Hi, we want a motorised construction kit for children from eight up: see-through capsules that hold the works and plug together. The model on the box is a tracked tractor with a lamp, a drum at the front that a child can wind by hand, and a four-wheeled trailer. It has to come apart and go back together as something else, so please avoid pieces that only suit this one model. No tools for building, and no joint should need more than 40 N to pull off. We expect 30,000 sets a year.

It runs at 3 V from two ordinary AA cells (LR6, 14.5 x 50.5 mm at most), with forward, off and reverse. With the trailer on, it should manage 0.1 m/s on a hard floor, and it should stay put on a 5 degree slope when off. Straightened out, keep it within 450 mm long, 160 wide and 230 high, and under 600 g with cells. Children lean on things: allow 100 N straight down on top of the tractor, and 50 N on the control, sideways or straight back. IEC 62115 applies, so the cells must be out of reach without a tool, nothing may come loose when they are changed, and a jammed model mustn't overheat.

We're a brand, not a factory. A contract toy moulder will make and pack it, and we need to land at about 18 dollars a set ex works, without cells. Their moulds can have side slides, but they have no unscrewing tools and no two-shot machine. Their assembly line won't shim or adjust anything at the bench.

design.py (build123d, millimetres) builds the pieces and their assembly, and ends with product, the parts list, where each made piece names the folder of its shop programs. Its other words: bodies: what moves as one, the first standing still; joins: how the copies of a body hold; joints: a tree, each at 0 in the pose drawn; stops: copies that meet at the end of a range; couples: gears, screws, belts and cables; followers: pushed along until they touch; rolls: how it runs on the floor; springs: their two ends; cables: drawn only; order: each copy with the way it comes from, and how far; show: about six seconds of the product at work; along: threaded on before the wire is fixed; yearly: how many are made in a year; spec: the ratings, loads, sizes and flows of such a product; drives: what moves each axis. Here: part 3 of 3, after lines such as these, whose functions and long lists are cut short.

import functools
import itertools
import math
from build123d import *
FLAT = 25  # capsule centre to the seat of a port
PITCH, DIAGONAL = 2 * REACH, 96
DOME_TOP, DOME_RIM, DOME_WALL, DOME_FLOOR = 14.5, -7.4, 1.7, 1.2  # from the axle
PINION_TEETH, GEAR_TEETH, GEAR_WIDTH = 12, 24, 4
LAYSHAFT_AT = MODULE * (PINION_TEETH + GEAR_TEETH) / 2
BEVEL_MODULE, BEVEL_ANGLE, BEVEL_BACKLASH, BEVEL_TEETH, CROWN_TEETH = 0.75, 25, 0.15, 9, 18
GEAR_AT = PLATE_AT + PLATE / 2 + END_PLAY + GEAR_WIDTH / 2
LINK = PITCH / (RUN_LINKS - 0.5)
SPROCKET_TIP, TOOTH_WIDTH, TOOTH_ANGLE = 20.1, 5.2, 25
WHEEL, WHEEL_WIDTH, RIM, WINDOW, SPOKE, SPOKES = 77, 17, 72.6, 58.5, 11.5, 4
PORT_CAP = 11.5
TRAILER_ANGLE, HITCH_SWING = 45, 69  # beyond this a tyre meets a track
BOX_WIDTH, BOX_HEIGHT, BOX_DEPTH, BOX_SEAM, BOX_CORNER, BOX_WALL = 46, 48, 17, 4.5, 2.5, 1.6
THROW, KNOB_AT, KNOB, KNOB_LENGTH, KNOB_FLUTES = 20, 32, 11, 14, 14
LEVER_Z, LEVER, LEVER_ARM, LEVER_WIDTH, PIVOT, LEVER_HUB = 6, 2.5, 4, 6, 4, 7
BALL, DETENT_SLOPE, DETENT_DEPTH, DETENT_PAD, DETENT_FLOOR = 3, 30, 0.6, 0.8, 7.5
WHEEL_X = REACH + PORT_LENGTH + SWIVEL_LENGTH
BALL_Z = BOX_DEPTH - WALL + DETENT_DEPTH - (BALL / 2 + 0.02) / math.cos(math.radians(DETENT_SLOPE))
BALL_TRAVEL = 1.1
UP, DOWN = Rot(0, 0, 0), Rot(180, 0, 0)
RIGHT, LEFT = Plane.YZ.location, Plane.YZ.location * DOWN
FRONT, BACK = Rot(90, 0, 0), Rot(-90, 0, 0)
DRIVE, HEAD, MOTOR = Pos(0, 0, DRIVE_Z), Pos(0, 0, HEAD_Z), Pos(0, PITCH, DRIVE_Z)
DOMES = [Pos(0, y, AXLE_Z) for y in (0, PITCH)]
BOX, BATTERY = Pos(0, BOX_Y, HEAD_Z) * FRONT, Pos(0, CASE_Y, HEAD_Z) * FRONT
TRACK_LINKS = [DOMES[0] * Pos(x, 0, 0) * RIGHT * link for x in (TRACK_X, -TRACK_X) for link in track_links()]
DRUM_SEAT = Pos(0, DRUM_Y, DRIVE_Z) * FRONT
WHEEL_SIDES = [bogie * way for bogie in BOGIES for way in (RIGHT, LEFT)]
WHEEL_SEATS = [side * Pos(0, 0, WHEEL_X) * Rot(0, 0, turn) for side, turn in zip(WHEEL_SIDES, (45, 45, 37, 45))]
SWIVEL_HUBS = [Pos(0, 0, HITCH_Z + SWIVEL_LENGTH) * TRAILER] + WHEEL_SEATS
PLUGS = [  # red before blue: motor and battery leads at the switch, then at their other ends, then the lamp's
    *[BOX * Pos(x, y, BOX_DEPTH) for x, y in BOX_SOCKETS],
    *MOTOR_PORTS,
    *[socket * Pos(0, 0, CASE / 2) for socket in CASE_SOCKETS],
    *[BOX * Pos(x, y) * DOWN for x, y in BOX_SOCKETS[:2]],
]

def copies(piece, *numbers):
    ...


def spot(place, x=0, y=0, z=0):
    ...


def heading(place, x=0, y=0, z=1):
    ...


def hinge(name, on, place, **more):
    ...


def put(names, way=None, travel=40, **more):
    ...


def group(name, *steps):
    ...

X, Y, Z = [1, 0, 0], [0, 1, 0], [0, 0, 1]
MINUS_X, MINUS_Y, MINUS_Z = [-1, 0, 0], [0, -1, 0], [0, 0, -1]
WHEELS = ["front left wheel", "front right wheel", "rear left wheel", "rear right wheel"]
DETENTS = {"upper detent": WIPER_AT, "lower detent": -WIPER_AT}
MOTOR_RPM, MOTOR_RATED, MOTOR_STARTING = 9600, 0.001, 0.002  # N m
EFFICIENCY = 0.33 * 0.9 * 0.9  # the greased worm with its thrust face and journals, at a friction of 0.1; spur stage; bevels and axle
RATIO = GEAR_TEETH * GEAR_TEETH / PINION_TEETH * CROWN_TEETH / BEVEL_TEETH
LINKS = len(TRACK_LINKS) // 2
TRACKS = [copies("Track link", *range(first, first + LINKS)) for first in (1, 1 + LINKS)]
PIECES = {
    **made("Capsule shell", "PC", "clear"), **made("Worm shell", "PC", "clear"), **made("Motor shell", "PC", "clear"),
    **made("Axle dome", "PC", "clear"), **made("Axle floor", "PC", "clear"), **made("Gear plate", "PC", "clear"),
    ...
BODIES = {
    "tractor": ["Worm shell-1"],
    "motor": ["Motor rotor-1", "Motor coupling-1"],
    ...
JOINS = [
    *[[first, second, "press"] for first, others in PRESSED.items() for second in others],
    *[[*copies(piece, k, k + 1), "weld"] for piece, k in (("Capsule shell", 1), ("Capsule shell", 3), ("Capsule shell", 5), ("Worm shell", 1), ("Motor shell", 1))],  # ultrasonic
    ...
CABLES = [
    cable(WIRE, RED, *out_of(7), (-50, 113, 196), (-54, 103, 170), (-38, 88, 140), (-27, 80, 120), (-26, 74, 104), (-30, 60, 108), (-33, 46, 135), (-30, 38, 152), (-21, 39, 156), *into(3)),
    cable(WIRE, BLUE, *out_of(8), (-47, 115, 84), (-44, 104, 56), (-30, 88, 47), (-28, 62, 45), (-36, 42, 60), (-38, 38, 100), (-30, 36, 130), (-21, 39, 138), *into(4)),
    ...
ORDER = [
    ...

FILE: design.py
    put("@motor capsule", Y),
    put("Connector-1", MINUS_Z), put("Short bar-1", MINUS_Z),
    group("axle capsule",
          put("Axle dome-1"), put("Bearing bush-5", Z),
          group("axle pinion", put("Output shaft-3"), put("Bevel pinion-1", MINUS_Z)), put("@axle pinion", MINUS_Z), put("Coupling-5", Z),
          group("front axle", put("Axle-1"), put("Crown gear-1", MINUS_X, 60)), put("@front axle", MINUS_Z),
          put("Axle floor-1", MINUS_Z)),
    put("@axle capsule", MINUS_Z),
    group("axle support",
          put("Axle dome-2"),
          group("rear axle", put("Axle-2"), put("Axle collar-1", MINUS_X, 60)), put("@rear axle", MINUS_Z),
          put("Axle floor-2", MINUS_Z)),
    put("@axle support", MINUS_Z),
    *[put(copies(piece, k, k + 2), way) for k, way in ((1, X), (2, MINUS_X)) for piece in ("Axle coupler", "Sprocket", "Hub cap")],
    *[put([track[k] for track in TRACKS], heading(TRACK_LINKS[k]), LINK) for k in reversed(range(LINKS))],  # each link snaps on the one ahead
    group("drum", put("Drum bearing-1"), put("Drum spindle-1", Y), put("Axle coupler-5", MINUS_Y), put("Drum-1", MINUS_Y), put("Hub cap-5", MINUS_Y)),
    put("@drum", MINUS_Y),
    put("Short bar-2", Y),
    group("switch box",
          put("Switch back-1"), put([*copies("Supply strip", 1, 2), *copies("Motor strip", 1, 2)], MINUS_Y), put(copies("Socket", 1, 2, 3, 4), MINUS_Y),
          group("lever", put("Switch lever-1"), put(copies("Wiper", 1, 2), Y)), put("@lever", MINUS_Y),
          put(copies("Detent spring", 1, 2), MINUS_Y), put(copies("Detent ball", 1, 2), MINUS_Y), put("Switch front-1", MINUS_Y), put(copies("Switch screw", 1, 2), Y)),
    put("@switch box", MINUS_Y),
    group("battery case",
          put("Battery body-1"), put(copies("Lid insert", 1, 2), Y),
          group("plus contact", put("Cell contact-1"), put("Fuse-1", MINUS_Z)), put("@plus contact", Y),
          group("minus contact", put("Cell contact-2"), put("Cell spring-1", Z)), put("@minus contact", Y),
          put("Cell-1", Y), put("Cell-2", Y),
          group("lid", put("Battery lid-1"), put(copies("Lid screw", 1, 2), Y), put(copies("Screw retainer", 1, 2), MINUS_Y)), put("@lid", Y)),
    put("@battery case", Y),
    put("Connector-2", Z),
    group("head capsule", put("Capsule shell-1"), put("Capsule shell-2", X)), put("@head capsule", Z), put("Port cap-1", Z),
    group("lamp", put("Lamp holder-1"), put("Bulb-1", MINUS_Y), put("Cord grip-1", Y)), put("@lamp", MINUS_Y),
    *[step for k, place in enumerate(PLUGS, 1) for step in (  # a sleeve is moulded round its wired pin
        group(f"plug {k}", put(f"Plug pin-{k}"), put(f"Plug sleeve-{k}", heading(place))), put(f"@plug {k}", heading(place), 9))],
    group("hitch", put("Swivel base-1"), put("Swivel hub-1", Z), put("Swivel pin-1", MINUS_Z)), put("@hitch", Z, 10),
    group("trailer",
          put("Diagonal bar-2"),
          *[step for k in (3, 5) for step in (
              group(f"capsule {k}", put(f"Capsule shell-{k}"), put(f"Capsule shell-{k + 1}", heading(WHEEL_SIDES[0]))), put(f"@capsule {k}", heading(WHEEL_SIDES[0])))],
          put("Diagonal bar-1", heading(WHEEL_SIDES[0])), put("Drawbar-1", Z),
          *[step for k, side in enumerate(WHEEL_SIDES, 1) for step in (
              group(f"free coupler {k}", put(f"Swivel base-{k + 1}"), put(f"Swivel hub-{k + 1}", heading(side)), put(f"Swivel pin-{k + 1}", heading(side, z=-1))),
              put(f"@free coupler {k}", heading(side)),
              group(f"wheel {k}", put(f"Wheel-{k}"), put(f"Tyre-{k}", heading(side))), put(f"@wheel {k}", heading(side)), put(f"Hub cap-{k + 5}", heading(side)))]),
    put("@trailer", Z, 10),
]


def driving(distance, seconds):
    """The tractor so far ahead of where it started; the trailer swings in behind it."""
    towed = PITCH + DIAGONAL / 2
    angle = 2 * math.atan(math.tan(math.radians(TRAILER_ANGLE / 2)) * math.exp(-distance / towed))
    swing = math.radians(TRAILER_ANGLE) - angle
    run = towed * math.log(math.sin(math.radians(TRAILER_ANGLE)) / math.sin(angle))
    wheels = {name: math.degrees((run + side * WHEEL_X * swing) / (WHEEL / 2)) for name, side in zip(WHEELS, 2 * (-1, 1))}
    return {"move": {"front axle": math.degrees(distance / SPROCKET_TIP), "trailer": math.degrees(swing), **wheels}, "seconds": seconds, "steady": True}


product = {
    "name": "Capsule construction kit: tracked tractor with trailer",
    "yearly": 30000,
    "pieces": PIECES,
    "bodies": BODIES,
    "joins": JOINS,
    "joints": [
        hinge("front axle", "tractor", DOMES[0] * RIGHT),
        hinge("rear axle", "tractor", DOMES[1] * RIGHT),
        hinge("axle pinion", "tractor", DOMES[0] * Pos(0, 0, DOME_TOP)),
        hinge("lower output", "tractor", DRIVE * Pos(0, 0, -GEAR_AT)),
        hinge("upper output", "tractor", DRIVE * Pos(0, 0, GEAR_AT)),
        hinge("layshaft", "tractor", DRIVE * Pos(-LAYSHAFT_AT, 0, 0)),
        hinge("worm", "tractor", DRIVE * BACK),
        hinge("motor", "tractor", MOTOR * BACK),
        hinge("drum", "tractor", DRUM_SEAT * DOWN),
        hinge("switch", "tractor", BOX * Pos(0, 0, LEVER_Z) * DOWN, range=[-THROW, THROW], holds_by=["Detent ball-1", "Switch front-1"]),  # both balls hold it
        *[{**hinge(name, "switch", BOX * Pos(0, y, BALL_Z)), "type": "slide", "range": [-BALL_TRAVEL, 0]} for name, y in DETENTS.items()],
        hinge("trailer", "tractor", SWIVEL_HUBS[0], range=[TRAILER_ANGLE - HITCH_SWING, TRAILER_ANGLE + HITCH_SWING]),
        *[hinge(name, "trailer", seat * way) for name, seat, way in zip(WHEELS, WHEEL_SEATS, 2 * (UP, DOWN))],
    ],
    "stops": [{"joint": "switch", "at": end, "between": ["Switch lever-1", "Switch front-1"]} for end in (-THROW, THROW)],
    "couples": [  # the motor drives this train, and the worm locks it the other way; it is listed from the axle back
        *[{"follows": "rear axle", "drive": "front axle", "ratio": 1, "between": copies("Sprocket", k + 2, k), "belt": link}  # every link is part of its track's chain
          for k, track in enumerate(TRACKS, 1) for link in track],
        {"follows": "axle pinion", "drive": "front axle", "ratio": CROWN_TEETH / BEVEL_TEETH, "between": ["Bevel pinion-1", "Crown gear-1"]},
        {"follows": "lower output", "drive": "axle pinion", "ratio": 1, "between": ["Coupling-4", "Coupling-5"]},
        {"follows": "layshaft", "drive": "lower output", "ratio": -GEAR_TEETH / PINION_TEETH, "between": ["Pinion-2", "Output gear-2"]},
        {"follows": "upper output", "drive": "layshaft", "ratio": -PINION_TEETH / GEAR_TEETH, "between": ["Output gear-1", "Pinion-1"]},
        {"follows": "worm", "drive": "layshaft", "ratio": -GEAR_TEETH, "between": ["Worm-1", "Gear-1"]},
        {"follows": "motor", "drive": "worm", "ratio": 1, "between": ["Motor coupling-1", "Coupling-1"]},
    ],
    "followers": [{"joint": name, "between": [f"Detent ball-{k}", "Switch front-1"], "toward": 1} for k, name in enumerate(DETENTS, 1)],
    "springs": [{"copy": f"Detent spring-{k}", "from": ["switch", spot(BOX, 0, y, DETENT_FLOOR)], "to": [name, spot(BOX, 0, y, BALL_Z - BALL / 2)]}
                for k, (name, y) in enumerate(DETENTS.items(), 1)],
    "drives": [{"joint": "front axle", "by": ["Motor can-1", "Motor rotor-1"], "rated": MOTOR_RATED * RATIO * EFFICIENCY, "peak": MOTOR_STARTING * RATIO * EFFICIENCY, "speed": 6 * MOTOR_RPM / RATIO}],  # the speed is without load
    "cables": CABLES,
    "order": ORDER,
    "rolls": {"along": MINUS_Y, "wheels": [["front axle", "Sprocket-1"], ["rear axle", "Sprocket-4"]], "driven_by": "front axle"},
    "show": [
        {"move": {"switch": THROW}, "seconds": 0.5}, {"light": True, "seconds": 0.2},
        *[driving(distance, 0.5) for distance in range(60, 301, 60)],
        {"move": {"switch": -THROW}, "seconds": 0.6},
        *[driving(distance, 0.5) for distance in range(225, -1, -75)],
        {"move": {"switch": 0}, "seconds": 0.4}, {"light": False, "seconds": 0.2},
    ],
    "spec": {
        "grams": 540,
        "volts": 3,
        "loads": [  # a child's push on the knob, and a hand that leans on the column
            *[{"on": "Switch lever-1", "newtons": 50, "way": way, "at": spot(BOX, 0, KNOB_AT, BOX_DEPTH / 2)} for way in (X, Y)],
            {"on": "Port cap-1", "newtons": 100, "way": MINUS_Z, "at": spot(HEAD, z=FLAT + PORT_CAP)},
        ],
    },
}
